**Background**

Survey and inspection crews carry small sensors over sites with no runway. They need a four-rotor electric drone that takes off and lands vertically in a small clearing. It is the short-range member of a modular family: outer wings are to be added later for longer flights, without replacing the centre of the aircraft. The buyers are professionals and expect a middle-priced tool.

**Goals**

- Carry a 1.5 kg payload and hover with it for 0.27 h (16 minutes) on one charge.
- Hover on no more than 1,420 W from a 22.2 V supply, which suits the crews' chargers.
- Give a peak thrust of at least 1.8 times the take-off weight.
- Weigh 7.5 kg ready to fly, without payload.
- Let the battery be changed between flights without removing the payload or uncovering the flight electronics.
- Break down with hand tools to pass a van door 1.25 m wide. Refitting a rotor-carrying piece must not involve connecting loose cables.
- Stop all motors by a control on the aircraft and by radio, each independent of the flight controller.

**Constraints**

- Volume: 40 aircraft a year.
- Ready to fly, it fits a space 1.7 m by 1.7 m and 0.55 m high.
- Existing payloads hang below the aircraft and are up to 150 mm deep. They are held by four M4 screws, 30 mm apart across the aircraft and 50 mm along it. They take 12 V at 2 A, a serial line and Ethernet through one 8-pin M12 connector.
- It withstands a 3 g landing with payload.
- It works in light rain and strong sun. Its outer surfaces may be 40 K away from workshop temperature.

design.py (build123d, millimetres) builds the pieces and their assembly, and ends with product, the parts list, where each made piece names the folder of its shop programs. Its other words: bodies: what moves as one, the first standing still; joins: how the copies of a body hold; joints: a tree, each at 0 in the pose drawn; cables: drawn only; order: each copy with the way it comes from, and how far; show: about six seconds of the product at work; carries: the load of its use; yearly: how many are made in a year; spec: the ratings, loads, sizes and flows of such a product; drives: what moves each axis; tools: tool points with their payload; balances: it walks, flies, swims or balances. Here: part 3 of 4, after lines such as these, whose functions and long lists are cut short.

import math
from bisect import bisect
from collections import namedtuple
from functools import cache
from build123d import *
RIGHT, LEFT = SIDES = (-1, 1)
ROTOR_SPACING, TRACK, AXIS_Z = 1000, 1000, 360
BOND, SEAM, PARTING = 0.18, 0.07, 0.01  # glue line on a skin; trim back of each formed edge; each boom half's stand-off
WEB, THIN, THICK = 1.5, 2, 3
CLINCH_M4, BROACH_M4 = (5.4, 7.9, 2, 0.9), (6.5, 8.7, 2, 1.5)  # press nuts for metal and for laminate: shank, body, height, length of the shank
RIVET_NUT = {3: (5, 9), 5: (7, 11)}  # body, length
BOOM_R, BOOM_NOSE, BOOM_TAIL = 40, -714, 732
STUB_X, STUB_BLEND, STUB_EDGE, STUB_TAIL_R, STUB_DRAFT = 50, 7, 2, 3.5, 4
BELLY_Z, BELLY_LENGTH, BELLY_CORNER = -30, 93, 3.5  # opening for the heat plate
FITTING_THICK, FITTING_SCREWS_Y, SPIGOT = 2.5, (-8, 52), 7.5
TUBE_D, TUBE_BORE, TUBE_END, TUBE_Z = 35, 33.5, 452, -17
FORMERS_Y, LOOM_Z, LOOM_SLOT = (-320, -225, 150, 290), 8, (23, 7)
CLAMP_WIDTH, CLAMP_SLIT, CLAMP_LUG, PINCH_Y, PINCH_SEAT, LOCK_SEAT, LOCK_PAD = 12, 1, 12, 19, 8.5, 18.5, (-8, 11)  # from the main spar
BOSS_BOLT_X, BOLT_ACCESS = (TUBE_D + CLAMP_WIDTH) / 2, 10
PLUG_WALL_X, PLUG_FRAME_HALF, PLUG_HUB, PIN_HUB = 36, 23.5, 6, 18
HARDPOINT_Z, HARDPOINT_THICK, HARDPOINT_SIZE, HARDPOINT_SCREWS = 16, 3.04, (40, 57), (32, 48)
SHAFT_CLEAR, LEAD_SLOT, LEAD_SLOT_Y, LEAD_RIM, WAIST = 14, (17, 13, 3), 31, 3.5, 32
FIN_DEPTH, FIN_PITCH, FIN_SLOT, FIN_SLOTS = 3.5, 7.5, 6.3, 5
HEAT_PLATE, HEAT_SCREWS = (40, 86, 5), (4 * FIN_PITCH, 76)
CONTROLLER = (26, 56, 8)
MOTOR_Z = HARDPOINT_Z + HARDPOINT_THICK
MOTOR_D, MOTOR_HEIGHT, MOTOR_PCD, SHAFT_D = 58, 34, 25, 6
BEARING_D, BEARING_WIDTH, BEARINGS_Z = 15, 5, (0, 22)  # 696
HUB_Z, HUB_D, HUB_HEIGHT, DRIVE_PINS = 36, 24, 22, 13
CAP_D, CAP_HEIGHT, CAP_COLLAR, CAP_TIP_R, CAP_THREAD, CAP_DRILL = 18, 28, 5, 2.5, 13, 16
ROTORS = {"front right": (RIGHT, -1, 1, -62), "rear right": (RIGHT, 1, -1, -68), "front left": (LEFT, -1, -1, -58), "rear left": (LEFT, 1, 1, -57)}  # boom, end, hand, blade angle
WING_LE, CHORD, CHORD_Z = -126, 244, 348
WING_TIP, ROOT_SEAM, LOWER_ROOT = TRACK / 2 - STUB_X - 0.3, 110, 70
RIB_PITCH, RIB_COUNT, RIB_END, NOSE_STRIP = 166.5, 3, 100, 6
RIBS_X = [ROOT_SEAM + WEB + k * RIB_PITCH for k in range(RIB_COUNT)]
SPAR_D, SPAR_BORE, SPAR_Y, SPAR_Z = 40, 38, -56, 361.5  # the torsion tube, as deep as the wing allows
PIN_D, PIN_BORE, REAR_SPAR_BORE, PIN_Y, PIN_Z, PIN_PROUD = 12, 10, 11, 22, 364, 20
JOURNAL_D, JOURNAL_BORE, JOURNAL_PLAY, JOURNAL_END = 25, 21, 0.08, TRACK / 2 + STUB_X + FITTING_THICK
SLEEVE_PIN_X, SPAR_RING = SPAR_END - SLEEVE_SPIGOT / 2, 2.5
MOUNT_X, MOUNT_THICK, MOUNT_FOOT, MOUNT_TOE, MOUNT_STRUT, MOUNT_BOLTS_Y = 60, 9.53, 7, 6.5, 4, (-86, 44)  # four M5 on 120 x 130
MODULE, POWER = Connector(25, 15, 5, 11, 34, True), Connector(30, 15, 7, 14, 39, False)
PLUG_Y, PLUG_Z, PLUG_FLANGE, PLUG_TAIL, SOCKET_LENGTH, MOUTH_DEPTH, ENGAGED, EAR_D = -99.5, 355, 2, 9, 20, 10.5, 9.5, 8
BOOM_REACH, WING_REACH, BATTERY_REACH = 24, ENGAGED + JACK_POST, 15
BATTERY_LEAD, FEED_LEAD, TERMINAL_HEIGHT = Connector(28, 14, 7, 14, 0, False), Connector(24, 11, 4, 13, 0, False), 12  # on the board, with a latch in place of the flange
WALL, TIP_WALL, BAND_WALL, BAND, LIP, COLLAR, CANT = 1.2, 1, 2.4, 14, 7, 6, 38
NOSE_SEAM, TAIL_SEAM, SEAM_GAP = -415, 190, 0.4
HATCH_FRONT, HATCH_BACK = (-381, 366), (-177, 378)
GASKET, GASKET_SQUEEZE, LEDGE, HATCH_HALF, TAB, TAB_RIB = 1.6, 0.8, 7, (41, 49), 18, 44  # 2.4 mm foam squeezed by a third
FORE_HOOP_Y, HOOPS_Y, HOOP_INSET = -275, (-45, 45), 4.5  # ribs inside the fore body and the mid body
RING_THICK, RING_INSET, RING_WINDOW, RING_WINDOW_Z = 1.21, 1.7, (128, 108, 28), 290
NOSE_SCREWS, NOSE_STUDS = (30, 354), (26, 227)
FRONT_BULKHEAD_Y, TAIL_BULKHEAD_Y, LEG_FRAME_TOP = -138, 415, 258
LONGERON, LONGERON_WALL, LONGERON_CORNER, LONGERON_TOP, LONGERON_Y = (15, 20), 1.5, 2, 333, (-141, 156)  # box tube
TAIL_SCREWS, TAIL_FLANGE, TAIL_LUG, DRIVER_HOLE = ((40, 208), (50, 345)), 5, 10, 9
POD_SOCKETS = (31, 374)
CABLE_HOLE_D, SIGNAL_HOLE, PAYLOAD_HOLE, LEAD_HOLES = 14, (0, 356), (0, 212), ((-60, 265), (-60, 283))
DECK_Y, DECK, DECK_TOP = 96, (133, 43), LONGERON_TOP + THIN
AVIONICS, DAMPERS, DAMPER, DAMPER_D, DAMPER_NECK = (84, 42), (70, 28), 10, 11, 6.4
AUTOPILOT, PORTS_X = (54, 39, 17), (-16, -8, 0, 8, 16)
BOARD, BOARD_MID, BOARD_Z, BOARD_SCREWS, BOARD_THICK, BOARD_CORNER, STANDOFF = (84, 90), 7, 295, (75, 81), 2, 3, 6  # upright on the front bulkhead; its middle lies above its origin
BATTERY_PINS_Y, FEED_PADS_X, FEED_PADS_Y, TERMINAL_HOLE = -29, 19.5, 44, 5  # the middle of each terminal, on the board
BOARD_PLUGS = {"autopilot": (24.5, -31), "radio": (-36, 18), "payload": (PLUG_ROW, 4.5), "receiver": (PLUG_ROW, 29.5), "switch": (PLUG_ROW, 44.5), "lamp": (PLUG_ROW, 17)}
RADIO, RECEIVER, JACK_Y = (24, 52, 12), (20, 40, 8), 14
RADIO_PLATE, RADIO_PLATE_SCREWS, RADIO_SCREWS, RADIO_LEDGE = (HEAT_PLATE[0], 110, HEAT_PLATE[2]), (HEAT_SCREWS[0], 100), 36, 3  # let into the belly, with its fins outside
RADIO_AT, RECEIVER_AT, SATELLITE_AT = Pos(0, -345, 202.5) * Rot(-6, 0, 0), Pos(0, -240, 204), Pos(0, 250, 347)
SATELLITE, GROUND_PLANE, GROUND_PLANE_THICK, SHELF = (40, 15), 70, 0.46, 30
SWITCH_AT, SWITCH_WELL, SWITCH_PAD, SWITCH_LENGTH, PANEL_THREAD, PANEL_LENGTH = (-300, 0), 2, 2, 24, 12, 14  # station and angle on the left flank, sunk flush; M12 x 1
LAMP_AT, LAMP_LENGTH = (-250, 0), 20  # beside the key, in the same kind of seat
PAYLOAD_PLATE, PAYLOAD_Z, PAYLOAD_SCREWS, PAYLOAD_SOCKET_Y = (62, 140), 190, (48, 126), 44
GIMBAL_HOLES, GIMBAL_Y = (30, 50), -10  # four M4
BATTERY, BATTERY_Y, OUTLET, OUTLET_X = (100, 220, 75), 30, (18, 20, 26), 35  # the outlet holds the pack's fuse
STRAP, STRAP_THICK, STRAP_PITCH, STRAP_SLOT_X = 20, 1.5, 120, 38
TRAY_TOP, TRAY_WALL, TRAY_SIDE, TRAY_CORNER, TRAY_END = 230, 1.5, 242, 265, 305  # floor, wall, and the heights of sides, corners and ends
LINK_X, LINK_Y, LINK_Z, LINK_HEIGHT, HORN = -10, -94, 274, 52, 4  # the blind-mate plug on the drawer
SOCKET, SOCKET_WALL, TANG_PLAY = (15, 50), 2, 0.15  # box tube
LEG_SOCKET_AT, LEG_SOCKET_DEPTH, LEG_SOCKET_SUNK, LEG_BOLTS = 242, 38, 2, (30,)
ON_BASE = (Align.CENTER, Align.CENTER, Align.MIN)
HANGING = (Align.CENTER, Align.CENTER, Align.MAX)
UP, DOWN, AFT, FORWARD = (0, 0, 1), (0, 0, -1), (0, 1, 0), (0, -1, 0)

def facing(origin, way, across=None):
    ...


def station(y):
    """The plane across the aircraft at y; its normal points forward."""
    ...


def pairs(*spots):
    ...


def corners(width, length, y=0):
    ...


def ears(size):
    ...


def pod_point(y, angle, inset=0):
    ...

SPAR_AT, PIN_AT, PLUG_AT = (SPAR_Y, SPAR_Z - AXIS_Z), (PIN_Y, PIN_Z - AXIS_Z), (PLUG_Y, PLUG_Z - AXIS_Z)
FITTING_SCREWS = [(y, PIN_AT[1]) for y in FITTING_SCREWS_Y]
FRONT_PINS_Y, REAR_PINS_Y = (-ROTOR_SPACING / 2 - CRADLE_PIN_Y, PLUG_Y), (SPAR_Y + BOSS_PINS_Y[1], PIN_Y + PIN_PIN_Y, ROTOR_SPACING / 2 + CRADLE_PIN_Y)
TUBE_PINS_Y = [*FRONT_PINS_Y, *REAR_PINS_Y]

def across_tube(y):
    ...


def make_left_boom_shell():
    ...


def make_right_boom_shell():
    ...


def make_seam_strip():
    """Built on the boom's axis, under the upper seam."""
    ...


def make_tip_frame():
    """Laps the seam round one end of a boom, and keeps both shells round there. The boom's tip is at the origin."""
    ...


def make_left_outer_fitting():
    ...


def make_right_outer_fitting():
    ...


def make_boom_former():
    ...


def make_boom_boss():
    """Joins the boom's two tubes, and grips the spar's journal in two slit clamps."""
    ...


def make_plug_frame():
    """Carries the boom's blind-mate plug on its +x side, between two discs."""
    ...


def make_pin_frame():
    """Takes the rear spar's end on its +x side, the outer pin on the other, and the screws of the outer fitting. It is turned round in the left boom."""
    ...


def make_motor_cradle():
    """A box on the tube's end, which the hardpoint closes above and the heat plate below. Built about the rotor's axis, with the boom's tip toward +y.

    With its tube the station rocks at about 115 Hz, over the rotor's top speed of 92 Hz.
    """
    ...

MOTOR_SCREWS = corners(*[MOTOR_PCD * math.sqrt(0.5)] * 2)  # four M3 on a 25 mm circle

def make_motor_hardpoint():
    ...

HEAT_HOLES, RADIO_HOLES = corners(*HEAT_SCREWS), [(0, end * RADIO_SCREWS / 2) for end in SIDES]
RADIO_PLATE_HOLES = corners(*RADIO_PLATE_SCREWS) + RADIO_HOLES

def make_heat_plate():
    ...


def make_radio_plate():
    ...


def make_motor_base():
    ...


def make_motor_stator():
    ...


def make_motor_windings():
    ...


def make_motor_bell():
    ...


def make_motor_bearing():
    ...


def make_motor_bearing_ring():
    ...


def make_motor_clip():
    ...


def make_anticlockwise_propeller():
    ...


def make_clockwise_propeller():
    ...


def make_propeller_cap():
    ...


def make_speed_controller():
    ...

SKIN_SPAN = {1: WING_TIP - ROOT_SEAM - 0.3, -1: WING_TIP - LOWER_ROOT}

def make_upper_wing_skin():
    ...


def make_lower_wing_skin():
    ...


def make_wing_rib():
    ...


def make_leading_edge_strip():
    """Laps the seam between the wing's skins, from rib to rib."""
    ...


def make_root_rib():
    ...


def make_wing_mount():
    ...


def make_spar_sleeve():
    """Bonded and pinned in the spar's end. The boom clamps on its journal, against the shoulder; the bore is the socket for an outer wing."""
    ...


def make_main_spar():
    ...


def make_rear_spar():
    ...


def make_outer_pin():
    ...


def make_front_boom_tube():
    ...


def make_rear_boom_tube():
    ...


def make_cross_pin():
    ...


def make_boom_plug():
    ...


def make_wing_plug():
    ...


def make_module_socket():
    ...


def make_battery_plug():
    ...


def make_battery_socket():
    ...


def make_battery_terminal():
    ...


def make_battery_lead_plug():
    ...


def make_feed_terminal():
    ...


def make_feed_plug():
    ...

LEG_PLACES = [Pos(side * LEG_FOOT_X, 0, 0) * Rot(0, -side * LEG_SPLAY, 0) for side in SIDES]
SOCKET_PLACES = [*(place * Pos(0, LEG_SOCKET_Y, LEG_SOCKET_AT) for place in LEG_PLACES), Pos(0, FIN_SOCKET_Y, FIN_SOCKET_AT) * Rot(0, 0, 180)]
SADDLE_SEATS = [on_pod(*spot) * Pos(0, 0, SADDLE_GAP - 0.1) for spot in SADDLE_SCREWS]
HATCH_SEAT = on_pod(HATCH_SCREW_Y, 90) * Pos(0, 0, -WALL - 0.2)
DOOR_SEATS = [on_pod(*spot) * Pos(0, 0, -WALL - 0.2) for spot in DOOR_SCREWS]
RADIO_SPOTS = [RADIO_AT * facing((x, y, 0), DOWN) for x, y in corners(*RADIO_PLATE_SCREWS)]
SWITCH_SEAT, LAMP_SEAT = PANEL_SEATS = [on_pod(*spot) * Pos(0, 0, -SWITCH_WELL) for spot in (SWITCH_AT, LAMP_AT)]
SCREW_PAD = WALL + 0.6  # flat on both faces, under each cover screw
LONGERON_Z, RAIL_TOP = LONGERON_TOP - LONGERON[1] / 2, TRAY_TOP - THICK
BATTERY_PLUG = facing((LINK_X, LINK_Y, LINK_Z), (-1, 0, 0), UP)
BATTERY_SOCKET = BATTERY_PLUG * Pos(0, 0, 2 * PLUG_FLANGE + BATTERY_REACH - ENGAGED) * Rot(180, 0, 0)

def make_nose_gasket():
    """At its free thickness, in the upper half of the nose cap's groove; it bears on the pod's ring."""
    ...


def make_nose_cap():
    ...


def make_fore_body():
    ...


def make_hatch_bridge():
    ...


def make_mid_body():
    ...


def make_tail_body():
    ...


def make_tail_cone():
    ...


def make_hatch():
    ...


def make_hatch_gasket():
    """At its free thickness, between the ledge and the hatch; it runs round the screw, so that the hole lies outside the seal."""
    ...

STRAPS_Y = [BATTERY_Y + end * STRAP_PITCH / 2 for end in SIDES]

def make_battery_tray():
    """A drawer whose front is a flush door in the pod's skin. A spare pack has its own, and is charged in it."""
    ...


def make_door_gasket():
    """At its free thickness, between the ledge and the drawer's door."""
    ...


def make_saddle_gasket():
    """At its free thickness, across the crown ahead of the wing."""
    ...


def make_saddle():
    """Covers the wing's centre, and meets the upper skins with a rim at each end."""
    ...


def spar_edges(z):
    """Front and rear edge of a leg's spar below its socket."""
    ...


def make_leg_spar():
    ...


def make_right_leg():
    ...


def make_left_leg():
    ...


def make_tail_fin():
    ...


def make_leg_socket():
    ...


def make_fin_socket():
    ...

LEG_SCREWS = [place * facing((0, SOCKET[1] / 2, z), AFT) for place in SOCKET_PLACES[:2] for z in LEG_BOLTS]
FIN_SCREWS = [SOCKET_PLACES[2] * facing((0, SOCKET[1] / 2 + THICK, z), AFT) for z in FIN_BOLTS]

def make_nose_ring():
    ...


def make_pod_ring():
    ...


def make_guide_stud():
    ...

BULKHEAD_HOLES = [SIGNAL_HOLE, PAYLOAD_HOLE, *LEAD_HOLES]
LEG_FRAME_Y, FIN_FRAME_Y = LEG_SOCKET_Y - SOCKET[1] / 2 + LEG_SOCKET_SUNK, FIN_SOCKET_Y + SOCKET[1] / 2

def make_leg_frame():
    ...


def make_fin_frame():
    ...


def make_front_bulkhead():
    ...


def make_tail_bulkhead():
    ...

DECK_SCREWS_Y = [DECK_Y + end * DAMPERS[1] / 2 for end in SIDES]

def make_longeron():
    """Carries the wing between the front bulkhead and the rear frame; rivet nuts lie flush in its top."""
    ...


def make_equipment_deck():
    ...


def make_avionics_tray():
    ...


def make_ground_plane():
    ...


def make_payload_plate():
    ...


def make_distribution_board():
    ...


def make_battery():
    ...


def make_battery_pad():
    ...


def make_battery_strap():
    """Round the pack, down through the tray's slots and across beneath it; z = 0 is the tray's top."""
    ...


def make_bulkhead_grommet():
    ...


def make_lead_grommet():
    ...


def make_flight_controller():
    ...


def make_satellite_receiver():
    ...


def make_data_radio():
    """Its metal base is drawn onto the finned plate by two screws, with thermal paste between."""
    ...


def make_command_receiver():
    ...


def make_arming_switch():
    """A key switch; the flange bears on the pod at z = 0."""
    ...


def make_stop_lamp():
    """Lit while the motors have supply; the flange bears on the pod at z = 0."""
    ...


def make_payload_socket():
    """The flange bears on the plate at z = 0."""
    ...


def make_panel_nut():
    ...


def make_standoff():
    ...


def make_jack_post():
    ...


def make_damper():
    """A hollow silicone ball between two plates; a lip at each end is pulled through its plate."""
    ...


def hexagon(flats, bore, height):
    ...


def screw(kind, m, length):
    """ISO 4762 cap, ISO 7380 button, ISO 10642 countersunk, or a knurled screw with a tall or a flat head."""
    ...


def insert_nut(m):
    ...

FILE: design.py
def press_nut(shank, body, height, length):
    with BuildPart() as part:
        Cylinder(body / 2, height, align=ON_BASE)
        Cylinder(shank / 2, length, align=HANGING)
        Hole(2)
    return part.part


def rivet_nut(m):
    """With a flush head, and without the bulge that setting raises under the wall"""
    body, length = RIVET_NUT[m]
    with BuildPart() as part:
        Cylinder(body / 2, length, align=HANGING)
        Cone(body / 2, body / 2 + 0.5, 0.5, align=HANGING)
        Hole(m / 2)
    return part.part


# ---------------------------------------------------------------- where everything stands

BOOMS = [Pos(side * TRACK / 2, 0, AXIS_Z) for side in SIDES]
SEATS = [Pos(side * TRACK / 2, end * ROTOR_SPACING / 2, AXIS_Z) * Rot(0, 0, 90 - 90 * end) for side, end, _, _ in ROTORS.values()]
MOTORS = [seat * Pos(0, 0, MOTOR_Z) for seat in SEATS]
BELLS = [Pos(motor.position) * Rot(0, 0, angle) for motor, (_, _, _, angle) in zip(MOTORS, ROTORS.values())]
ANTICLOCKWISE, CLOCKWISE = ([bell for bell, rotor in zip(BELLS, ROTORS.values()) if rotor[2] == hand] for hand in (1, -1))
HARDPOINT_SPOTS = [seat * Pos(x, y, HARDPOINT_Z) for seat in SEATS for x, y in corners(*HARDPOINT_SCREWS)]
HEAT_PLATE_SPOTS = [seat * facing((x, y, BELLY_Z), DOWN) for seat in SEATS for x, y in HEAT_HOLES]
FITTING_SPOTS = [boom * facing((side * STUB_X, *at), (side, 0, 0)) for boom, side in zip(BOOMS, SIDES) for at in FITTING_SCREWS]
BOOM_PLUGS = [boom * facing((-side * PLUG_WALL_X, *PLUG_AT), (-side, 0, 0), AFT) for boom, side in zip(BOOMS, SIDES)]
WING_SOCKETS = [facing((side * (RIBS_X[-1] + WEB / 2), PLUG_Y, PLUG_Z), (side, 0, 0), AFT) for side in SIDES]
BULKHEAD_SOCKETS = [facing((side * POD_SOCKETS[0], FRONT_BULKHEAD_Y + THICK, POD_SOCKETS[1]), AFT, (-side, 0, 0)) for side in SIDES]
WING_PLUGS = [socket * Pos(0, 0, 2 * PLUG_FLANGE + WING_REACH - ENGAGED) * Rot(180, 0, 0) for socket in BULKHEAD_SOCKETS]
BOOM_EARS, WING_EARS, BULKHEAD_EARS, WING_PLUG_EARS = ([place * Pos(ear, 0) for place in places for ear in ears(MODULE)] for places in (BOOM_PLUGS, WING_SOCKETS, BULKHEAD_SOCKETS, WING_PLUGS))
BATTERY_EARS = [place * Pos(ear, 0) for place in (BATTERY_SOCKET, BATTERY_PLUG) for ear in ears(POWER)]
CROSS_PINS = [*(boom * across_tube(y) for boom in BOOMS for y in TUBE_PINS_Y), *(facing((side * x, SPAR_Y, SPAR_Z), AFT) for side in SIDES for x in (MOUNT_X, SLEEVE_PIN_X))]
WING_BOLTS, DECK_SCREWS = (pairs(*[(MOUNT_X, y) for y in ys]) for ys in (MOUNT_BOLTS_Y, DECK_SCREWS_Y))
TAIL_SPOTS = [facing((x, TAIL_SEAM, z), FORWARD) for x, z in pairs(*TAIL_SCREWS)]
PAYLOAD_SPOTS = [facing((x, y, PAYLOAD_Z), DOWN) for x, y in corners(*PAYLOAD_SCREWS)]
COVER_SEATS = [*SADDLE_SEATS, HATCH_SEAT]
AVIONICS_Z = DECK_TOP + DAMPER
BOARD_AT = station(FRONT_BULKHEAD_Y - STANDOFF).location * Pos(0, BOARD_Z)
BOARD_POSTS = [BOARD_AT * Pos(x, y, -STANDOFF) for x, y in corners(*BOARD_SCREWS, BOARD_MID)]
BATTERY_TERMINAL = BOARD_AT * Pos(0, BATTERY_PINS_Y, BOARD_THICK)
FEED_TERMINALS = [BOARD_AT * Pos(side * FEED_PADS_X, FEED_PADS_Y, BOARD_THICK) * Rot(0, 0, 90 + 90 * side) for side in SIDES]
LATCHED = Pos(0, 0, TERMINAL_HEIGHT + PLUG_FLANGE) * Rot(180, 0, 0)
PAYLOAD_PORT = Pos(0, PAYLOAD_SOCKET_Y, PAYLOAD_Z - THIN)

if __name__ == "__main__":
    left_shell, right_shell, boom_boss, former = make_left_boom_shell(), make_right_boom_shell(), make_boom_boss(), make_boom_former()
    front_tube, rear_tube, outer_pin, jack_post = make_front_boom_tube(), make_rear_boom_tube(), make_outer_pin(), make_jack_post()
    plug_frame, pin_frame, cradle, hardpoint, heat_plate = make_plug_frame(), make_pin_frame(), make_motor_cradle(), make_motor_hardpoint(), make_heat_plate()
    base, stator, windings, bell, clip = make_motor_base(), make_motor_stator(), make_motor_windings(), make_motor_bell(), make_motor_clip()
    bearing, bearing_ring, controller, cap = make_motor_bearing(), make_motor_bearing_ring(), make_speed_controller(), make_propeller_cap()
    anticlockwise, clockwise = make_anticlockwise_propeller(), make_clockwise_propeller()
    upper_skin, lower_skin, rib, mount, sleeve = make_upper_wing_skin(), make_lower_wing_skin(), make_wing_rib(), make_wing_mount(), make_spar_sleeve()
    boom_plug, wing_plug, socket, leg_socket, longeron = make_boom_plug(), make_wing_plug(), make_module_socket(), make_leg_socket(), make_longeron()
    root_rib, bulkhead_grommet, lead_grommet, feed_terminal, feed_plug = make_root_rib(), make_bulkhead_grommet(), make_lead_grommet(), make_feed_terminal(), make_feed_plug()
    seam_strip, tip_frame, nose_strip, cross_pin, leg_spar = make_seam_strip(), make_tip_frame(), make_leading_edge_strip(), make_cross_pin(), make_leg_spar()
    stud, strap, pad, standoff, damper = make_guide_stud(), make_battery_strap(), make_battery_pad(), make_standoff(), make_damper()
    insert_m3, insert_m4, rivet_m3, rivet_m5, clinch_m4, broach_m4 = insert_nut(3), insert_nut(4), rivet_nut(3), rivet_nut(5), press_nut(*CLINCH_M4), press_nut(*BROACH_M4)
    button_m3x6, button_m3x8, button_m3x10, button_m4x8, sunk_m3x8 = screw("button", 3, 6), screw("button", 3, 8), screw("button", 3, 10), screw("button", 4, 8), screw("sunk", 3, 8)
    cap_m3x8, cap_m4x8, cap_m4x12, cap_m4x16, cap_m5x16, cap_m5x20 = (screw("cap", m, length) for m, length in ((3, 8), (4, 8), (4, 12), (4, 16), (5, 16), (5, 20)))
    knurled_m4, thumb_m3, thumb_m4, nut_m3, nut_m4 = screw("knurled", 4, 8), screw("thumb", 3, 6), screw("thumb", 4, 6), hexagon(5.5, 3, 2.4), hexagon(7, 4, 3.2)
    across = Plane.YZ.location
    assembly = Compound(children=[
        make_fore_body(),  # Fore body-1
        make_hatch_bridge(),  # Hatch bridge-1
        make_mid_body(),  # Mid body-1
        make_tail_body(),  # Tail body-1
        make_tail_cone(),  # Tail cone-1
        make_nose_cap(),  # Nose cap-1
        make_nose_gasket(),  # Nose gasket-1
        make_hatch(),  # Hatch-1
        make_hatch_gasket(),  # Hatch gasket-1
        Rot(0, -CANT, 0) * make_saddle(),  # Saddle-1
        make_saddle_gasket(),  # Saddle gasket-1
        *[place * insert_m3 for place in COVER_SEATS],  # Cover insert
        *[place * Pos(0, 0, SCREW_PAD) * button_m3x6 for place in COVER_SEATS],  # Cover screw
        station(NOSE_SEAM).location * make_nose_ring(),  # Nose ring-1
        station(NOSE_SEAM + RING_THICK).location * make_pod_ring(),  # Pod ring-1
        *[facing((x, NOSE_SEAM - RING_THICK, z), FORWARD) * clinch_m4 for x, z in pairs(NOSE_SCREWS)],  # Nose nut
        *[facing((x, NOSE_SEAM - RING_THICK, z), FORWARD) * nut_m4 for x, z in pairs(NOSE_STUDS)],  # Stud nut
        *[facing((x, NOSE_SEAM, z), AFT) * stud for x, z in pairs(NOSE_STUDS)],  # Guide stud
        *[facing((x, NOSE_SEAM + RING_THICK, z), AFT) * thumb_m4 for x, z in pairs(NOSE_SCREWS)],  # Nose screw
        station(FRONT_BULKHEAD_Y + THICK).location * make_front_bulkhead(),  # Front bulkhead-1
        station(TAIL_BULKHEAD_Y + THICK).location * make_tail_bulkhead(),  # Tail bulkhead-1
        station(LEG_FRAME_Y).location * make_leg_frame(),  # Leg frame-1
        station(FIN_FRAME_Y + WEB).location * make_fin_frame(),  # Fin frame-1
        *[facing((x, y, z), FORWARD) * bulkhead_grommet for y, holes in ((FRONT_BULKHEAD_Y + THICK, BULKHEAD_HOLES), (LEG_FRAME_Y, [PAYLOAD_HOLE])) for x, z in holes],  # Bulkhead grommet
        *[Pos(side * MOUNT_X, 0, LONGERON_Z) * longeron for side in SIDES],  # Longeron
        *[Pos(x, y, LONGERON_TOP) * rivet_m5 for x, y in WING_BOLTS],  # Longeron nut
        *[Pos(x, y, LONGERON_TOP) * rivet_m3 for x, y in DECK_SCREWS],  # Deck nut
        *[place * insert_m4 for place in TAIL_SPOTS],  # Tail insert
        *[place * Pos(0, 0, TAIL_LUG) * cap_m4x16 for place in TAIL_SPOTS],  # Tail screw
        LEG_PLACES[0] * make_right_leg(),  # Right leg-1
        LEG_PLACES[1] * make_left_leg(),  # Left leg-1
        *[place * leg_spar for place in LEG_PLACES],  # Leg spar
        Rot(0, -CANT, 0) * make_tail_fin(),  # Tail fin-1
        *[place * leg_socket for place in SOCKET_PLACES[:2]],  # Leg socket
        SOCKET_PLACES[2] * make_fin_socket(),  # Fin socket-1
        *[place * Pos(0, 0, -plate_thick - SOCKET_WALL) * insert_m4 for places, plate_thick in ((LEG_SCREWS, 0), (FIN_SCREWS, THICK)) for place in places],  # Tang insert
        *[place * cap_m4x8 for place in LEG_SCREWS],  # Leg screw
        *[place * cap_m4x12 for place in FIN_SCREWS],  # Tang screw
        make_battery_tray(),  # Battery tray-1
        make_door_gasket(),  # Door gasket-1
        Pos(0, BATTERY_Y, TRAY_TOP + STRAP_THICK) * make_battery(),  # Battery-1
        *[Pos(0, BATTERY_Y + end * (BATTERY[1] / 2 - 18), TRAY_TOP) * pad for end in SIDES],  # Battery pad
        *[Pos(0, y, TRAY_TOP) * strap for y in STRAPS_Y],  # Battery strap
        *[place * insert_m4 for place in DOOR_SEATS],  # Door insert
        *[place * Pos(0, 0, SCREW_PAD) * knurled_m4 for place in DOOR_SEATS],  # Tray screw
        BATTERY_SOCKET * make_battery_socket(),  # Battery socket-1
        BATTERY_PLUG * make_battery_plug(),  # Battery plug-1
        *[place * standoff for place in BOARD_POSTS],  # Standoff
        *[place * facing((0, 0, -THICK), DOWN) * nut_m3 for place in BOARD_POSTS],  # Post nut
        BOARD_AT * make_distribution_board(),  # Distribution board-1
        *[place * Pos(0, 0, STANDOFF + BOARD_THICK) * button_m3x6 for place in BOARD_POSTS],  # Board screw
        *[place * feed_terminal for place in FEED_TERMINALS],  # Feed terminal
        *[place * LATCHED * feed_plug for place in FEED_TERMINALS],  # Feed plug
        BATTERY_TERMINAL * make_battery_terminal(),  # Battery terminal-1
        BATTERY_TERMINAL * LATCHED * make_battery_lead_plug(),  # Battery lead plug-1
        Pos(0, DECK_Y, LONGERON_TOP) * make_equipment_deck(),  # Equipment deck-1
        *[Pos(x, y, DECK_TOP) * button_m3x10 for x, y in DECK_SCREWS],  # Deck screw
        *[Pos(x, y, DECK_TOP) * damper for x, y in corners(*DAMPERS, DECK_Y)],  # Damper
        Pos(0, DECK_Y, AVIONICS_Z) * make_avionics_tray(),  # Avionics tray-1
        Pos(0, DECK_Y, AVIONICS_Z + THIN) * make_flight_controller(),  # Flight controller-1
        SWITCH_SEAT * make_arming_switch(),  # Arming switch-1
        LAMP_SEAT * make_stop_lamp(),  # Stop lamp-1
        RADIO_AT * make_data_radio(),  # Data radio-1
        RADIO_AT * Rot(0, 180, 0) * make_radio_plate(),  # Radio plate-1
        *[RADIO_AT * facing((*at, FIN_DEPTH - RADIO_PLATE[2]), DOWN) * button_m3x6 for at in RADIO_PLATE_HOLES],  # Radio screw
        *[place * insert_m3 for place in RADIO_SPOTS],  # Radio insert
        RECEIVER_AT * Rot(0, 0, 180) * make_command_receiver(),  # Command receiver-1
        SATELLITE_AT * make_ground_plane(),  # Ground plane-1
        SATELLITE_AT * Pos(0, 0, GROUND_PLANE_THICK) * make_satellite_receiver(),  # Satellite receiver-1
        Pos(0, 0, PAYLOAD_Z - THIN) * make_payload_plate(),  # Payload plate-1
        *[Pos(x, y, PAYLOAD_Z) * broach_m4 for x, y in corners(*GIMBAL_HOLES, GIMBAL_Y)],  # Gimbal nut
        *[place * insert_m4 for place in PAYLOAD_SPOTS],  # Payload insert
        *[place * Pos(0, 0, THIN) * button_m4x8 for place in PAYLOAD_SPOTS],  # Payload screw
        PAYLOAD_PORT * make_payload_socket(),  # Payload socket-1
        *[place * make_panel_nut() for place in (PAYLOAD_PORT * Pos(0, 0, THIN), *(seat * Pos(0, 0, -SWITCH_PAD - 2.5) for seat in PANEL_SEATS))],  # Panel nut
        facing((0, SPAR_Y, SPAR_Z), (1, 0, 0), AFT) * make_main_spar(),  # Main spar-1
        facing((0, PIN_Y, PIN_Z), (1, 0, 0)) * make_rear_spar(),  # Rear spar-1
        *[facing((side * JOURNAL_END, SPAR_Y, SPAR_Z), (-side, 0, 0), DOWN) * sleeve for side in SIDES],  # Spar sleeve
        *[Pos(side * MOUNT_X - MOUNT_THICK / 2, 0, LONGERON_TOP) * across * mount for side in SIDES],  # Wing mount
        *[Pos(x, y, LONGERON_TOP + MOUNT_FOOT) * cap_m5x16 for x, y in WING_BOLTS],  # Wing bolt
        *[Pos(side * x - WEB / 2, 0, CHORD_Z) * across * rib for side in SIDES for x in RIBS_X],  # Wing rib
        *[Pos(side * (LOWER_ROOT + WEB) - WEB / 2, 0, CHORD_Z) * across * root_rib for side in SIDES],  # Root rib
        *[Pos(side * (WING_TIP - SKIN_SPAN[1] / 2), 0, CHORD_Z) * upper_skin for side in SIDES],  # Upper wing skin
        *[Pos(side * (WING_TIP - SKIN_SPAN[-1] / 2), 0, CHORD_Z) * lower_skin for side in SIDES],  # Lower wing skin
        *[Pos(side * (x + RIB_PITCH / 2), 0, CHORD_Z) * nose_strip for side in SIDES for x in RIBS_X[:-1]],  # Leading edge strip
        *[place * boom_plug for place in BOOM_PLUGS],  # Boom plug
        *[place * wing_plug for place in WING_PLUGS],  # Wing plug
        *[place * socket for place in WING_SOCKETS + BULKHEAD_SOCKETS],  # Module socket
        *[place * insert_m3 for place in BOOM_EARS + BATTERY_EARS],  # Plug insert
        *[place * facing((0, 0, -panel), DOWN) * nut_m3 for places, panel in ((WING_EARS, WEB), (BULKHEAD_EARS, THICK)) for place in places],  # Connector nut
        *[place * Pos(0, 0, PLUG_FLANGE) * button_m3x8 for place in BOOM_EARS + WING_EARS + BATTERY_EARS],  # Connector screw
        *[place * Pos(0, 0, PLUG_FLANGE) * jack_post for place in BULKHEAD_EARS],  # Jack post
        *[place * Rot(180, 0, 0) * thumb_m3 for place in WING_PLUG_EARS],  # Plug screw
        *[boom * Pos(PARTING, 0) * left_shell for boom in BOOMS],  # Left boom shell
        *[boom * Pos(-PARTING, 0) * right_shell for boom in BOOMS],  # Right boom shell
        *[boom * Rot(0, angle, 0) * seam_strip for boom in BOOMS for angle in (0, 180)],  # Seam strip
        *[boom * Pos(0, tip) * Rot(0, 0, angle) * tip_frame for boom in BOOMS for tip, angle in ((BOOM_NOSE, 0), (BOOM_TAIL, 180))],  # Tip frame
        *[boom * facing((0, 0, TUBE_Z), AFT, (1, 0, 0)) * front_tube for boom in BOOMS],  # Front boom tube
        *[boom * facing((0, 0, TUBE_Z), AFT, (1, 0, 0)) * rear_tube for boom in BOOMS],  # Rear boom tube
        *[place * cross_pin for place in CROSS_PINS],  # Cross pin
        *[boom * Pos(0, SPAR_Y) * boom_boss for boom in BOOMS],  # Boom boss
        *[boom * facing((side * BOSS_BOLT_X, SPAR_Y + PINCH_Y, SPAR_AT[1] - PINCH_SEAT), DOWN) * cap_m5x20 for boom in BOOMS for side in SIDES],  # Boss bolt
        *[boom * facing((side * BOSS_BOLT_X, SPAR_Y, SPAR_AT[1] - LOCK_SEAT), DOWN) * cap_m4x8 for boom in BOOMS for side in SIDES],  # Lock screw
        *[boom * station(y).location * former for boom in BOOMS for y in FORMERS_Y],  # Boom former
        *[boom * Pos(0, PLUG_Y) * Rot(0, 0, 90 + 90 * side) * plug_frame for boom, side in zip(BOOMS, SIDES)],  # Plug frame
        *[boom * Pos(0, PIN_Y) * Rot(0, 0, 90 + 90 * side) * pin_frame for boom, side in zip(BOOMS, SIDES)],  # Pin frame
        *[boom * facing((0, *PIN_AT), (side, 0, 0)) * outer_pin for boom, side in zip(BOOMS, SIDES)],  # Outer pin
        BOOMS[0] * Pos(-STUB_X, 0) * make_right_outer_fitting(),  # Right outer fitting-1
        BOOMS[1] * Pos(STUB_X, 0) * make_left_outer_fitting(),  # Left outer fitting-1
        *[place * insert_m3 for place in FITTING_SPOTS],  # Fitting insert
        *[place * Pos(0, 0, FITTING_THICK) * sunk_m3x8 for place in FITTING_SPOTS],  # Fitting screw
        *[seat * cradle for seat in SEATS],  # Motor cradle
        *[place * insert_m3 for place in HARDPOINT_SPOTS],  # Hardpoint insert
        *[seat * Pos(0, 0, HARDPOINT_Z) * hardpoint for seat in SEATS],  # Motor hardpoint
        *[seat * Pos(0, LEAD_SLOT_Y, HARDPOINT_Z) * lead_grommet for seat in SEATS],  # Lead grommet
        *[place * Pos(0, 0, HARDPOINT_THICK) * button_m3x8 for place in HARDPOINT_SPOTS],  # Hardpoint screw
        *[place * insert_m3 for place in HEAT_PLATE_SPOTS],  # Heat plate insert
        *[seat * Pos(0, 0, BELLY_Z) * Rot(0, 180, 0) * heat_plate for seat in SEATS],  # Heat plate
        *[place * Pos(0, 0, HEAT_PLATE[2] - FIN_DEPTH) * button_m3x6 for place in HEAT_PLATE_SPOTS],  # Heat plate screw
        *[seat * Pos(0, 0, BELLY_Z) * controller for seat in SEATS],  # Speed controller
        *[motor * base for motor in MOTORS],  # Motor base
        *[motor * stator for motor in MOTORS],  # Motor stator
        *[motor * windings for motor in MOTORS],  # Motor windings
        *[motor * Pos(0, 0, z) * bearing for motor in MOTORS for z in BEARINGS_Z],  # Motor bearing
        *[seat * facing((x, y, HARDPOINT_Z), DOWN) * cap_m3x8 for seat in SEATS for x, y in MOTOR_SCREWS],  # Motor screw
        *[place * bell for place in ANTICLOCKWISE],  # Right-hand motor bell
        *[place * bell for place in CLOCKWISE],  # Left-hand motor bell
        *[place * Pos(0, 0, z) * bearing_ring for place in BELLS for z in BEARINGS_Z],  # Motor bearing ring
        *[place * Pos(0, 0, -0.7) * clip for place in BELLS],  # Motor clip
        *[place * Pos(0, 0, HUB_Z) * anticlockwise for place in ANTICLOCKWISE],  # Anticlockwise propeller
        *[place * Pos(0, 0, HUB_Z) * clockwise for place in CLOCKWISE],  # Clockwise propeller
        *[place * Pos(0, 0, HUB_Z + HUB_HEIGHT) * cap for place in ANTICLOCKWISE],  # Right-hand propeller cap
        *[place * Pos(0, 0, HUB_Z + HUB_HEIGHT) * cap for place in CLOCKWISE],  # Left-hand propeller cap
    ])


# ---------------------------------------------------------------- harness

RED, BLACK, GREY = "red silicone", "black silicone", "grey plastic"
BOARD_FACE, PORTS_Z = FRONT_BULKHEAD_Y - STANDOFF - BOARD_THICK, AVIONICS_Z + THIN + 9
PLUG_BACK, UNDER_SPAR = BOARD_FACE - TERMINAL_HEIGHT - PLUG_FLANGE - PLUG_TAIL, SPAR_Z - SPAR_D / 2 - 3.5
SIGNAL_LANES = [(-3.3, -1.4), (-2.7, 2.2), (0, -3.4), (2.7, 2.2), (3.3, -1.4)]  # in their grommet: receiver, right boom, radio, left boom, supply


def cable(d, finish, points, place=Location()):
    """A cable from corner to corner, each corner rounded to a little over three diameters."""
    points = [(place * Pos(*point)).position for point in points]
    ways = [(b - a).normalized() for a, b in zip(points, points[1:])]
    through = [(points[0], ways[0])]
    for corner, before, after in zip(points[1:], ways, ways[1:]):
        reach = 3.15 * d * math.tan(math.radians(before.get_angle(after)) / 2)
        through += [(corner - before * reach, before), (corner + after * reach, after)]
    through.append((points[-1], ways[-1]))
    return {"d": d, "finish": finish, "through": [["airframe", [round(v, 2) for v in point], [round(v, 3) for v in way]] for point, way in through]}


def boom_cables(side, boom):
    """From the boom's plug to both controllers: plus, minus and a twisted signal pair."""
    inner, pads, top = -side * (PLUG_WALL_X - PLUG_TAIL), ROTOR_SPACING / 2 - 22, BELLY_Z + CONTROLLER[2]
    for d, finish, corner, lane, z in ((4, RED, 18.5, -side * 8, 0.5), (4, BLACK, 17, 0, -3.8), (2, GREY, 17.5, side * 8, -7.5)):
        for end, past in ((-1, PLUG_Y - 30), (1, PIN_Y + 40)):
            y = PLUG_Y + 4 * end
            yield cable(d, finish, [(inner, y, z), (-side * corner, y, z), (lane, y, 26), (lane, past, 26), (lane, past + 60 * end, LOOM_Z),
                                    (lane, end * pads, LOOM_Z), (lane, end * pads, top)], boom)


def phase_cables(seat):
    for x, finish in ((-4.3, RED), (0, "yellow silicone"), (4.3, BLACK)):
        yield cable(4, finish, [(x, 20, MOTOR_Z + 4.5), (x, 33, MOTOR_Z + 4.5), (x, 33, 0), (x, 22, -14), (x, 22, BELLY_Z + CONTROLLER[2])], seat)


def from_autopilot(k, turn, *onward):
    """From a front port of the flight controller, under both spars and through the bulkhead to the station where it turns."""
    port, front = PORTS_X[k], DECK_Y - AUTOPILOT[1] / 2
    x, z = (middle + off for middle, off in zip(SIGNAL_HOLE, SIGNAL_LANES[k]))
    return cable(3, GREY, [(port, front, PORTS_Z), (port, front - 15, PORTS_Z), (port, PIN_Y + 13, AVIONICS_Z - 1), (port, SPAR_Y + 25, UNDER_SPAR), (port, SPAR_Y - 25, UNDER_SPAR), (x, FRONT_BULKHEAD_Y + 18, z), (x, turn, z), *onward])


def from_board(plug, turn, lane=0):
    x, y = BOARD_PLUGS[plug]
    return [(x, BOARD_FACE, BOARD_Z + y + lane), (x, turn, BOARD_Z + y + lane)]


def feed_cables(side):
    """From the board to the bulkhead's socket, and on through the wing to the socket in its end rib."""
    (x, z), pads, half = POD_SOCKETS, BOARD_Z + FEED_PADS_Y, MODULE.pitch / 2
    socket, plug, tip = FRONT_BULKHEAD_Y + THICK - SOCKET_LENGTH, WING_PLUGS[0].position.Y + PLUG_TAIL, RIBS_X[-1] + WEB / 2 - SOCKET_LENGTH
    for pole, finish in zip(SIDES, (RED, BLACK)):
        pad, pin, turn = side * (FEED_PADS_X + pole * FEED_LEAD.pitch / 2), side * (x + pole * half), PLUG_BACK - 18
        yield cable(5.5, finish, [(pad, PLUG_BACK, pads), (pad, turn, pads), (pin, turn, z), (pin, socket, z)])
    for d, finish, shift, rise in ((5.5, RED, half, 0), (5.5, BLACK, -half, 0), (3, GREY, 0, 4)):
        turn = (side * (x - shift), plug + 27 + shift, z + rise)
        yield cable(d, finish, [(turn[0], plug, turn[2]), turn, (side * (ROOT_SEAM - 22), PLUG_Y + shift, PLUG_Z + rise), (side * tip, PLUG_Y + shift, PLUG_Z + rise)])
    yield from_autopilot(2 + side, PLUG_BACK - 28, (side * x, PLUG_BACK - 28, z + 4), (side * x, socket, z + 4))


def battery_cables():
    """From the pack to its plug, and from the socket through the bulkhead to the board."""
    socket, pins = BATTERY_SOCKET.position.X - SOCKET_LENGTH, BOARD_Z + BATTERY_PINS_Y
    for side, (x, z), turn, finish in zip(SIDES, LEAD_HOLES, (PLUG_BACK - 21, PLUG_BACK - 30), (BLACK, RED)):
        pole, pin = LINK_Z + side * POWER.pitch / 2, side * BATTERY_LEAD.pitch / 2
        yield cable(6.5, finish, [(OUTLET_X - OUTLET[0] / 2, LINK_Y, pole), (LINK_X + PLUG_TAIL, LINK_Y, pole)])
        yield cable(6.5, finish, [(socket, LINK_Y, pole), (x, LINK_Y, z), (x, turn, z), (pin, turn, pins), (pin, PLUG_BACK, pins)])


def to_radio(turn, lane, port):
    """Down to the belly, past the receiver, and into the data radio's back."""
    jack, lead = ((RADIO_AT * Pos(port, RADIO[1] / 2 + off, RADIO[2] / 2 + 2)).position for off in (0, 14))
    return [(lane, turn, RECEIVER_AT.position.Z + 2), (lane, FORE_HOOP_Y, RECEIVER_AT.position.Z + 2), tuple(lead), tuple(jack)]


def to_receiver(turn, port):
    _, y, z = RECEIVER_AT.position + Vector(0, RECEIVER[1] / 2, RECEIVER[2] / 2)
    return [(port, turn, z), (port, y, z)]


def to_payload(x, y):
    return [(x, PAYLOAD_SOCKET_Y + y, PAYLOAD_HOLE[1]), (x, PAYLOAD_SOCKET_Y + y, PAYLOAD_Z - THIN + PANEL_LENGTH)]


def pod_cables():
    yield from_autopilot(0, -208, *to_receiver(-208, -4))
    yield from_autopilot(2, -214, *to_radio(-214, -18, 0))
    yield from_autopilot(4, -205, *from_board("autopilot", -205)[::-1])
    yield cable(3, RED, [*from_board("radio", -207), *to_radio(-207, -24, -7)])
    yield cable(3, BLACK, [*from_board("receiver", -209), *to_receiver(-209, 4)])
    for plug, turn, seat, length, wires in (("switch", -190, SWITCH_SEAT, SWITCH_LENGTH, ((-2.5, RED), (0, "yellow silicone"), (2.5, BLACK))),
                                            ("lamp", -175, LAMP_SEAT, LAMP_LENGTH, ((-1.5, RED), (1.5, BLACK)))):
        pins = (seat * Pos(0, 0, -length)).position
        for lane, finish in wires:
            yield cable(1.6, finish, [*from_board(plug, turn, lane), (pins.X - 14, pins.Y + 30, pins.Z + lane), (pins.X - 14, pins.Y, pins.Z + lane), (pins.X, pins.Y, pins.Z + lane)])
    low = PAYLOAD_HOLE[1]
    yield cable(3, RED, [*from_board("payload", -166), (18, -166, BOARD_Z + BATTERY_PINS_Y), (6, -166, low + 24), (-2, -166, low), *to_payload(-2, -2)])
    yield cable(3, GREY, [*to_radio(-220, 20, 7)[::-1], (2, LEG_FRAME_Y - 14, low), *to_payload(2, -2)])
    back, outside = DECK_Y + AUTOPILOT[1] / 2, -MOUNT_X - LONGERON[0] / 2 - 5
    y = back + 14
    yield cable(3, GREY, [(PORTS_X[1], back, PORTS_Z), (PORTS_X[1], y, PORTS_Z), (-MOUNT_X, y, AVIONICS_Z), (outside, y, LONGERON_TOP - 3), (outside, y, TRAY_SIDE + 6),
                          (-MOUNT_X + 4, y, low), (0, y, low), *to_payload(0, 2)])
    x, y, z = SATELLITE_AT.position + Vector(0, -SATELLITE[0] / 2, 5)
    yield cable(3, GREY, [(PORTS_X[3], back, PORTS_Z), (PORTS_X[3], TAIL_SEAM - 20, PORTS_Z), (x, y - 15, z), (x, y, z)])


# ---------------------------------------------------------------- product

def copies(name, first=1, count=1):
    return [f"{name}-{k}" for k in range(first, first + count)]


def put(names, way=UP, travel=20):
    return {"put": [names] if isinstance(names, str) else names, "from": [round(v, 4) for v in way], "travel": travel}


def group(name, first, steps, way=UP, travel=20, **how):
    """Builds a sub-assembly aside, and then fits it."""
    return [{"group": name, "steps": [{"put": [first]}, *steps]}, {"put": ["@" + name], **how} if how else put("@" + name, way, travel)]


def out_of(place):
    return Plane(place).z_dir


def motor_parts(k):
    return [f"Motor base-{k}", f"Motor stator-{k}", f"Motor windings-{k}", *copies("Motor bearing", 2 * k - 1, 2)]


def rotor_parts(k):
    return [MOTOR_BELLS[k - 1], f"Motor clip-{k}", *copies("Motor bearing ring", 2 * k - 1, 2)]


def by_hand(anticlockwise, clockwise):
    """The copy on each rotor; a clockwise one has a left-hand thread, so that its cap tightens."""
    return [f"{anticlockwise if hand > 0 else clockwise}-{1 + (side == LEFT)}" for side, _, hand, _ in ROTORS.values()]


PROPELLERS = by_hand("Anticlockwise propeller", "Clockwise propeller")
MOTOR_BELLS, CAPS = (by_hand(f"Right-hand {name}", f"Left-hand {name}") for name in ("motor bell", "propeller cap"))


def tube_pins(n):
    return copies("Cross pin", len(TUBE_PINS_Y) * (n - 1) + 1, len(TUBE_PINS_Y))


def spar_pins(n):
    """Through the mount, and through the sleeve."""
    return copies("Cross pin", 2 * len(TUBE_PINS_Y) + 2 * n - 1, 2)


def seam_liners(n):
    return copies("Seam strip", 2 * n - 1, 2) + copies("Tip frame", 2 * n - 1, 2)

def boom_order(n, side):
    steps = [put(f"Front boom tube-{n}", FORWARD, 45), put(f"Rear boom tube-{n}", AFT, 45), put(f"Plug frame-{n}", FORWARD, 390), put(f"Pin frame-{n}", AFT, 450),
             put(copies("Fitting insert", 2 * n - 1, 2), (side, 0, 0), 8), put(copies("Plug insert", 2 * n - 1, 2), (-side, 0, 0), 8),
             put(copies("Boom former", 4 * n - 3, 2), FORWARD, 240), put(copies("Boom former", 4 * n - 1, 2), AFT, 320)]
    for k, way in ((2 * n - 1, FORWARD), (2 * n, AFT)):
        steps += group(f"motor seat {k}", f"Motor cradle-{k}", [put(copies("Hardpoint insert", 4 * k - 3, 4), UP, 8), put(copies("Heat plate insert", 4 * k - 3, 4), DOWN, 8),
                                                                 put(f"Motor hardpoint-{k}"), put(copies("Hardpoint screw", 4 * k - 3, 4), UP, 10), put(f"Lead grommet-{k}", UP, 8)], way, 40)
    steps += [put(tube_pins(n), (side, 0, 0), 65), *group(f"left shell {n}", f"Left boom shell-{n}", [put(seam_liners(n), (-1, 0, 0), 45)], (1, 0, 0), 70), put(f"Right boom shell-{n}", (-1, 0, 0), 70),
              put(f"Outer pin-{n}", (side, 0, 0), 35), put(f"Boom plug-{n}", (-side, 0, 0), 30), put(copies("Connector screw", 2 * n - 1, 2), (-side, 0, 0), 25)]
    for k in (2 * n - 1, 2 * n):
        steps += [put(motor_parts(k) + rotor_parts(k), UP, 35), put(copies("Motor screw", 4 * k - 3, 4), DOWN, 65),
                  *group(f"controller {k}", f"Heat plate-{k}", [put(f"Speed controller-{k}")], DOWN, 30), put(copies("Heat plate screw", 4 * k - 3, 4), DOWN, 12)]
    return [*group(f"boom {n}", f"Boom boss-{n}", steps, (side, 0, 0), 140), put(copies("Lock screw", 2 * n - 1, 2), DOWN, 40), put(copies("Boss bolt", 2 * n - 1, 2), DOWN, 60),
            put(f"{'Left' if side > 0 else 'Right'} outer fitting-1", (side, 0, 0), 30), put(copies("Fitting screw", 2 * n - 1, 2), (side, 0, 0), 10)]


def wing_ribs(n):
    return copies("Wing rib", RIB_COUNT * (n - 1) + 1, RIB_COUNT)


def wing_order():
    steps = []
    for n, side in enumerate(SIDES, 1):
        way = (side, 0, 0)
        steps += [put(f"Wing mount-{n}", way, 400), put(f"Root rib-{n}", way, 390), put(wing_ribs(n), way, 350), put(f"Spar sleeve-{n}", way, 45), put(spar_pins(n), FORWARD, 50),
                  put(copies("Connector nut", 2 * n - 1, 2), (-side, 0, 0), 8), put(f"Module socket-{n}", way, 25), put(copies("Connector screw", 2 * n + 3, 2), way, 12)]
    steps += [put("Rear spar-1", (1, 0, 0), 1030), put(copies("Lower wing skin", 1, 2), DOWN, 30), put(copies("Leading edge strip", 1, 4), UP, 50), put(copies("Upper wing skin", 1, 2), UP, 50)]
    return [*group("wing", "Main spar-1", steps, UP, 80), put(copies("Wing bolt", 1, 4), UP, 60),
            {"put": copies("Wing plug", 1, 2), "path": [[0, 20, 0], [0, 0, 70]]}, {"put": copies("Plug screw", 1, 4), "path": [[0, 8, 0], [0, 0, 70]]}]


def longeron_nuts(n):
    return [f"{name}-{k}" for name in ("Longeron nut", "Deck nut") for k in (n, n + 2)]


BOARD_LEADS = [["Battery terminal-1", "Battery lead plug-1"], *([f"Feed terminal-{n}", f"Feed plug-{n}"] for n in (1, 2))]
LEGS, OUT_LEFT, OUT_RIGHT = ("Right leg-1", "Left leg-1"), (LEFT, 0, 0), (RIGHT, 0, 0)


def leg_order(n):
    place, (low, high) = LEG_PLACES[n - 1], (Vector(0, spar_edges(z)[0], z) for z in (0, LEG_SOCKET_AT))
    along = (Plane(place).from_local_coords(high) - Plane(place).from_local_coords(low)).normalized()
    return group(f"leg {n}", LEGS[n - 1], [put(f"Leg spar-{n}", along, 290), put(f"Tang insert-{n}", AFT, 8)], -out_of(place), 60)


def pod_order():
    inserts = [put(f"Cover insert-{k}", out_of(place), 8) for k, place in enumerate(COVER_SEATS, 1)]
    below = -out_of(RADIO_AT)
    tail = [put(copies("Tail insert", 1, 4), FORWARD, 8),
            *group("fin frame", "Tail bulkhead-1", [put("Fin socket-1", AFT), put("Fin frame-1", AFT)], path=[[0, -185, 0], [0, -25, 8], [0, -90, 0]]), put("Tail cone-1", AFT),
            *group("fin", "Tail fin-1", [put(copies("Tang insert", 3, 2), FORWARD, 8)], DOWN, 70), put(copies("Tang screw", 1, 2), FORWARD, 15),
            *group("antenna", "Ground plane-1", [put("Satellite receiver-1")], FORWARD, 100)]
    fore = [put("Hatch bridge-1"), *inserts[:3], inserts[4], put("Pod ring-1", FORWARD), put("Arming switch-1", out_of(SWITCH_SEAT)), put("Panel nut-2", -out_of(SWITCH_SEAT), 35),
            put("Stop lamp-1", out_of(LAMP_SEAT)), put("Panel nut-3", -out_of(LAMP_SEAT), 35),
            put("Command receiver-1", UP, 200), put(copies("Radio insert", 1, 4), below, 8),
            *group("radio", "Radio plate-1", [put("Data radio-1", -below), put(copies("Radio screw", 5, 2), below, 10)], below, 90), put(copies("Radio screw", 1, 4), below, 10)]
    mid = [inserts[3], put(copies("Payload insert", 1, 4), DOWN, 8), *[put(f"Door insert-{k}", out_of(place), 8) for k, place in enumerate(DOOR_SEATS, 1)],
           put(copies("Plug insert", 5, 2), OUT_LEFT, 8), put("Battery socket-1", OUT_LEFT, 130), put(copies("Connector screw", 9, 2), OUT_LEFT, 120),
           *group("tail", "Tail body-1", tail, AFT), {"put": copies("Tail screw", 1, 4), "path": [[0, -85, 0], [0, 0, 210]]}]
    return [{"put": ["Front bulkhead-1"]}, put(copies("Bulkhead grommet", 1, 4), AFT, 8),
            put(copies("Connector nut", 5, 4), FORWARD, 8), put(copies("Module socket", 3, 2), AFT, 25), put(copies("Jack post", 1, 4), AFT, 12),
            put(copies("Standoff", 1, 4), FORWARD, 10), put(copies("Post nut", 1, 4), AFT, 8),
            *group("board", "Distribution board-1", [put(pair, FORWARD) for pair in BOARD_LEADS], FORWARD), put(copies("Board screw", 1, 4), FORWARD, 10),
            put(copies("Leg socket", 1, 2), FORWARD), *group("leg frame", "Leg frame-1", [put("Bulkhead grommet-5", FORWARD, 8)], FORWARD),
            *[step for n in (1, 2) for step in group(f"longeron {n}", f"Longeron-{n}", [put(longeron_nuts(n), UP, 15)], AFT)],
            *group("fore body", "Fore body-1", fore, FORWARD, 80), *group("aft body", "Mid body-1", mid, AFT, 300),
            *leg_order(1), *leg_order(2), {"put": copies("Leg screw", 1, 2), "path": [[0, 22, 0], [0, 0, 180]]},
            *group("payload plate", "Payload plate-1", [put(copies("Gimbal nut", 1, 4), UP, 5), put("Payload socket-1", DOWN), put("Panel nut-1")], DOWN, 25), put(copies("Payload screw", 1, 4), DOWN, 12),
            *group("deck", "Equipment deck-1", [put(copies("Damper", 1, 4), UP, 8), put("Avionics tray-1", UP, 8), put("Flight controller-1")], UP, 70), put(copies("Deck screw", 1, 4), UP, 12)]


def closing_order():
    """The battery comes last, with every cover shut and the propellers on."""
    battery = [put(copies("Battery pad", 1, 2), UP, 80), put(copies("Plug insert", 7, 2), OUT_RIGHT, 8), put("Battery-1", UP, 80), {"put": copies("Battery strap", 1, 2), "in_place": "threaded"},
               put("Battery plug-1", FORWARD), put(copies("Connector screw", 11, 2), OUT_RIGHT, 12)]
    nose = [put(copies("Nose nut", 1, 2), FORWARD, 5), put(copies("Guide stud", 1, 2), AFT, 10), put(copies("Stud nut", 1, 2), FORWARD, 8), put("Nose cap-1", FORWARD), put("Nose gasket-1", AFT, 8)]
    hinge = pod_point(HATCH_FRONT[0] + LEDGE, 90, 2 * WALL + GASKET)
    return [*group("nose", "Nose ring-1", nose, FORWARD, 25), {"put": copies("Nose screw", 1, 2), "path": [[0, 50, 0], [0, 0, 70]]},
            put("Saddle gasket-1", UP, 60), put("Saddle-1", UP, 70), put("Hatch gasket-1", UP, 40),
            {"put": ["Hatch-1"], "turn": {"at": [round(v, 1) for v in hinge], "axis": [1, 0, 0], "angle": 3}, "path": [[0, 6, 1.3], [0, 0, 50]]},
            *[put(f"Cover screw-{k}", out_of(place), 8) for k, place in enumerate(COVER_SEATS, 1)], put(PROPELLERS, UP, 40), put(CAPS, UP, 15),
            put("Door gasket-1", OUT_LEFT, 30), *group("battery", "Battery tray-1", battery, OUT_LEFT, 150), *[put(f"Tray screw-{k}", out_of(place), 10) for k, place in enumerate(DOOR_SEATS, 1)]]


def joined(how, host, *names):
    return [[name, host, how] for group_ in names for name in ([group_] if isinstance(group_, str) else group_)]


def all_joins():
    joins = [*joined("glue", "Fore body-1", "Hatch bridge-1", "Mid body-1", "Pod ring-1", "Front bulkhead-1", "Leg frame-1", "Hatch gasket-1", "Command receiver-1"),
             *joined("glue", "Hatch bridge-1", "Front bulkhead-1", "Saddle gasket-1"), *joined("glue", "Mid body-1", "Front bulkhead-1", "Door gasket-1", copies("Longeron", 1, 2)),
             *joined("glue", "Tail body-1", "Tail cone-1", "Tail bulkhead-1", "Fin frame-1", "Ground plane-1"), *joined("glue", "Nose cap-1", "Nose ring-1", "Nose gasket-1"),
             *joined("glue", "Front bulkhead-1", copies("Leg socket", 1, 2), copies("Longeron", 1, 2), copies("Connector nut", 5, 4)),
             *joined("glue", "Leg frame-1", copies("Leg socket", 1, 2)), *joined("glue", "Fin socket-1", "Tail bulkhead-1", "Fin frame-1"),
             *joined("press", "Fore body-1", "Cover insert-1", "Cover insert-3", copies("Radio insert", 1, 4)), *joined("press", "Hatch bridge-1", "Cover insert-2", "Cover insert-5"),
             *joined("press", "Mid body-1", "Cover insert-4", copies("Payload insert", 1, 4), copies("Door insert", 1, 2), copies("Plug insert", 5, 2)),
             *joined("press", "Tail body-1", copies("Tail insert", 1, 4)), *joined("press", "Tail fin-1", copies("Tang insert", 3, 2)), *joined("press", "Nose ring-1", copies("Nose nut", 1, 2)),
             *joined("press", "Payload plate-1", copies("Gimbal nut", 1, 4)), *joined("press", "Battery tray-1", copies("Plug insert", 7, 2)),
             *joined("snap", "Equipment deck-1", copies("Damper", 1, 4)), *joined("snap", "Avionics tray-1", copies("Damper", 1, 4)),
             *joined("glue", "Avionics tray-1", "Flight controller-1"), *joined("glue", "Ground plane-1", "Satellite receiver-1"), *joined("glue", "Battery tray-1", copies("Battery pad", 1, 2)),
             *joined("tie", "Battery-1", copies("Battery strap", 1, 2)), *joined("tie", "Battery tray-1", copies("Battery strap", 1, 2)),
             *joined("solder", "Distribution board-1", "Battery terminal-1", copies("Feed terminal", 1, 2))]
    for n, leg_name in enumerate(LEGS, 1):
        ribs, shells, strips = wing_ribs(n), (f"Left boom shell-{n}", f"Right boom shell-{n}"), copies("Leading edge strip", 2 * n - 1, 2)
        front = [*copies("Boom former", 4 * n - 3, 2), f"Plug frame-{n}", f"Motor cradle-{2 * n - 1}", *tube_pins(n)[:len(FRONT_PINS_Y)]]
        rear = [*copies("Boom former", 4 * n - 1, 2), f"Pin frame-{n}", f"Motor cradle-{2 * n}", *tube_pins(n)[len(FRONT_PINS_Y):]]
        joins += joined("crimp", f"Longeron-{n}", longeron_nuts(n)) + joined("glue", leg_name, f"Leg spar-{n}") + joined("press", leg_name, f"Tang insert-{n}")
        # A wing half's skins and ribs are one bonded box, which is fast to the spars at its end rib only; the other ribs slide on them as it warms and cools.
        joins += joined("glue", "Main spar-1", ribs[-1], f"Wing mount-{n}", f"Spar sleeve-{n}", spar_pins(n)) + joined("glue", "Rear spar-1", ribs[-1], f"Wing mount-{n}")
        joins += joined("glue", f"Root rib-{n}", f"Lower wing skin-{n}") + joined("glue", ribs[-1], copies("Connector nut", 2 * n - 1, 2))
        joins += joined("glue", f"Upper wing skin-{n}", ribs, strips, f"Lower wing skin-{n}") + joined("glue", f"Lower wing skin-{n}", ribs, strips)
        # A boom's shell is fast to the pin frame only, and slides on the other frames: 40 K moves it 1.6 mm at each motor.
        joins += joined("glue", f"Front boom tube-{n}", front, f"Boom boss-{n}") + joined("glue", f"Rear boom tube-{n}", rear, f"Boom boss-{n}") + joined("glue", *shells)
        joins += joined("clamp", f"Spar sleeve-{n}", f"Boom boss-{n}") + joined("glue", f"Pin frame-{n}", f"Outer pin-{n}")
        joins += [join for shell in shells for join in joined("glue", shell, f"Pin frame-{n}", seam_liners(n))]
        joins += joined("press", f"Pin frame-{n}", copies("Fitting insert", 2 * n - 1, 2)) + joined("press", f"Plug frame-{n}", copies("Plug insert", 2 * n - 1, 2))
    for k in range(1, len(ROTORS) + 1):
        joins += joined("press", f"Motor cradle-{k}", copies("Hardpoint insert", 4 * k - 3, 4), copies("Heat plate insert", 4 * k - 3, 4)) + joined("glue", f"Heat plate-{k}", f"Speed controller-{k}")
    return joins


def made(material, finish, *names):
    return {name: {"folder": name.lower().replace(" ", "_").replace("-", "_"), "material": material, "finish": finish} for name in names}


def bought(name, finish, grams, *threads, **more):
    return {"bought": name, "finish": finish, "grams": grams, **({"threads": list(threads)} if threads else {}), **more}


def standard(size, *names, **more):
    return {name: {"bought": size, **more} for name in names}


def thread(male, d, pitch, start, end, x=0, y=0):
    return {"male": male, "d": d, "pitch": pitch, "from": [x, y, start], "to": [x, y, end]}


SILVER, BLUE, BLACK_PAINT, CARBON, ALLOY = "#cfd1d4 paint", "#0a76bd paint", "#1b1b1d paint", "#1b1b1d plastic", "aluminium 6061-T6"
MOTOR = "brushless outrunner motor 5014, 350 rpm/V, 22.2 V 1100 W"
BOOM_TUBE = "carbon tube 35 x 33.5, three fifths of its plies at +-45 degrees (E 60 GPa, G 22 GPa), ground to 34.9 -0.05, cut and drilled to order"
BATTERY_CONNECTOR = "keyed two-pole board connector with latching plug, 7 mm contacts for 110 A (250 A peak)"
FEED_CONNECTOR = "keyed two-pole board connector with latching plug, 4 mm contacts for 60 A (120 A peak)"
SHAFT_THREAD, CAP_TAPPING = thread(True, SHAFT_D, 1, HUB_Z + HUB_HEIGHT - 3, HUB_Z + HUB_HEIGHT + 11), thread(False, SHAFT_D, 1, 0, CAP_THREAD)
PIECES = {
    # Shells are painted after their seams are bonded and filled; each lists the coat by itself
    **made("PA12", SILVER, "Fore body", "Hatch bridge", "Mid body", "Tail body", "Tail cone", "Nose cap", "Hatch", "Saddle", "Battery tray", "Right leg", "Left leg", "Tail fin"),
    **made("PA12", "white plastic", "Right outer fitting", "Left outer fitting"),
    **made("PA12", "black plastic", "Motor cradle", "Plug frame", "Pin frame", "Tip frame", "Leading edge strip"),
    **made("ABS", "black plastic", "Seam strip"),
    **made("ABS", BLUE, "Left boom shell", "Right boom shell"),
    **made("ABS", SILVER, "Upper wing skin", "Lower wing skin"),
    **made("phenolic laminate", "#2c2c2e plastic", "Front bulkhead", "Tail bulkhead", "Leg frame", "Fin frame", "Wing rib", "Root rib", "Boom former", "Equipment deck", "Avionics tray", "Payload plate"),
    **made("aluminium 5052-H32", "aluminium", "Nose ring", "Pod ring", "Ground plane"),
    **made("aluminium 6063-T6", "aluminium", "Leg socket", "Fin socket"),
    **made(ALLOY, "aluminium", "Longeron", "Boom boss", "Wing mount", "Motor hardpoint"),
    **made("stainless steel 303", "stainless steel", "Guide stud"),
    **made(ALLOY, BLACK_PAINT, "Right-hand propeller cap", "Left-hand propeller cap"),
    **made("aluminium 7075-T6", "black anodised aluminium", "Spar sleeve"),
    **made(ALLOY, BLUE, "Heat plate"), **made(ALLOY, SILVER, "Radio plate"),
    **made("FR4", "green plastic", "Distribution board"),
    "Main spar": bought("carbon tube 40 x 38, two thirds of its plies at +-45 degrees (E 55 GPa, G 24 GPa), ground to 39.9 -0.05, cut and drilled to order", CARBON, 161, material="carbon fibre"),
    "Rear spar": bought("carbon tube 12 x 11, ground to 11.9 -0.05, cut to length", CARBON, 24, material="carbon fibre"),
    "Outer pin": bought("carbon tube 12 x 10, ground to 11.9 -0.05, cut to length", CARBON, 2.7, material="carbon fibre"),
    "Front boom tube": bought(BOOM_TUBE, CARBON, 44, material="carbon fibre"),
    "Rear boom tube": bought(BOOM_TUBE, CARBON, 56, material="carbon fibre"),
    "Cross pin": bought("carbon rod 4 mm, cut to length", CARBON, 0.85, material="carbon fibre"),
    "Leg spar": bought("carbon laminate 4 mm, cut to order", CARBON, 49, material="carbon fibre"),
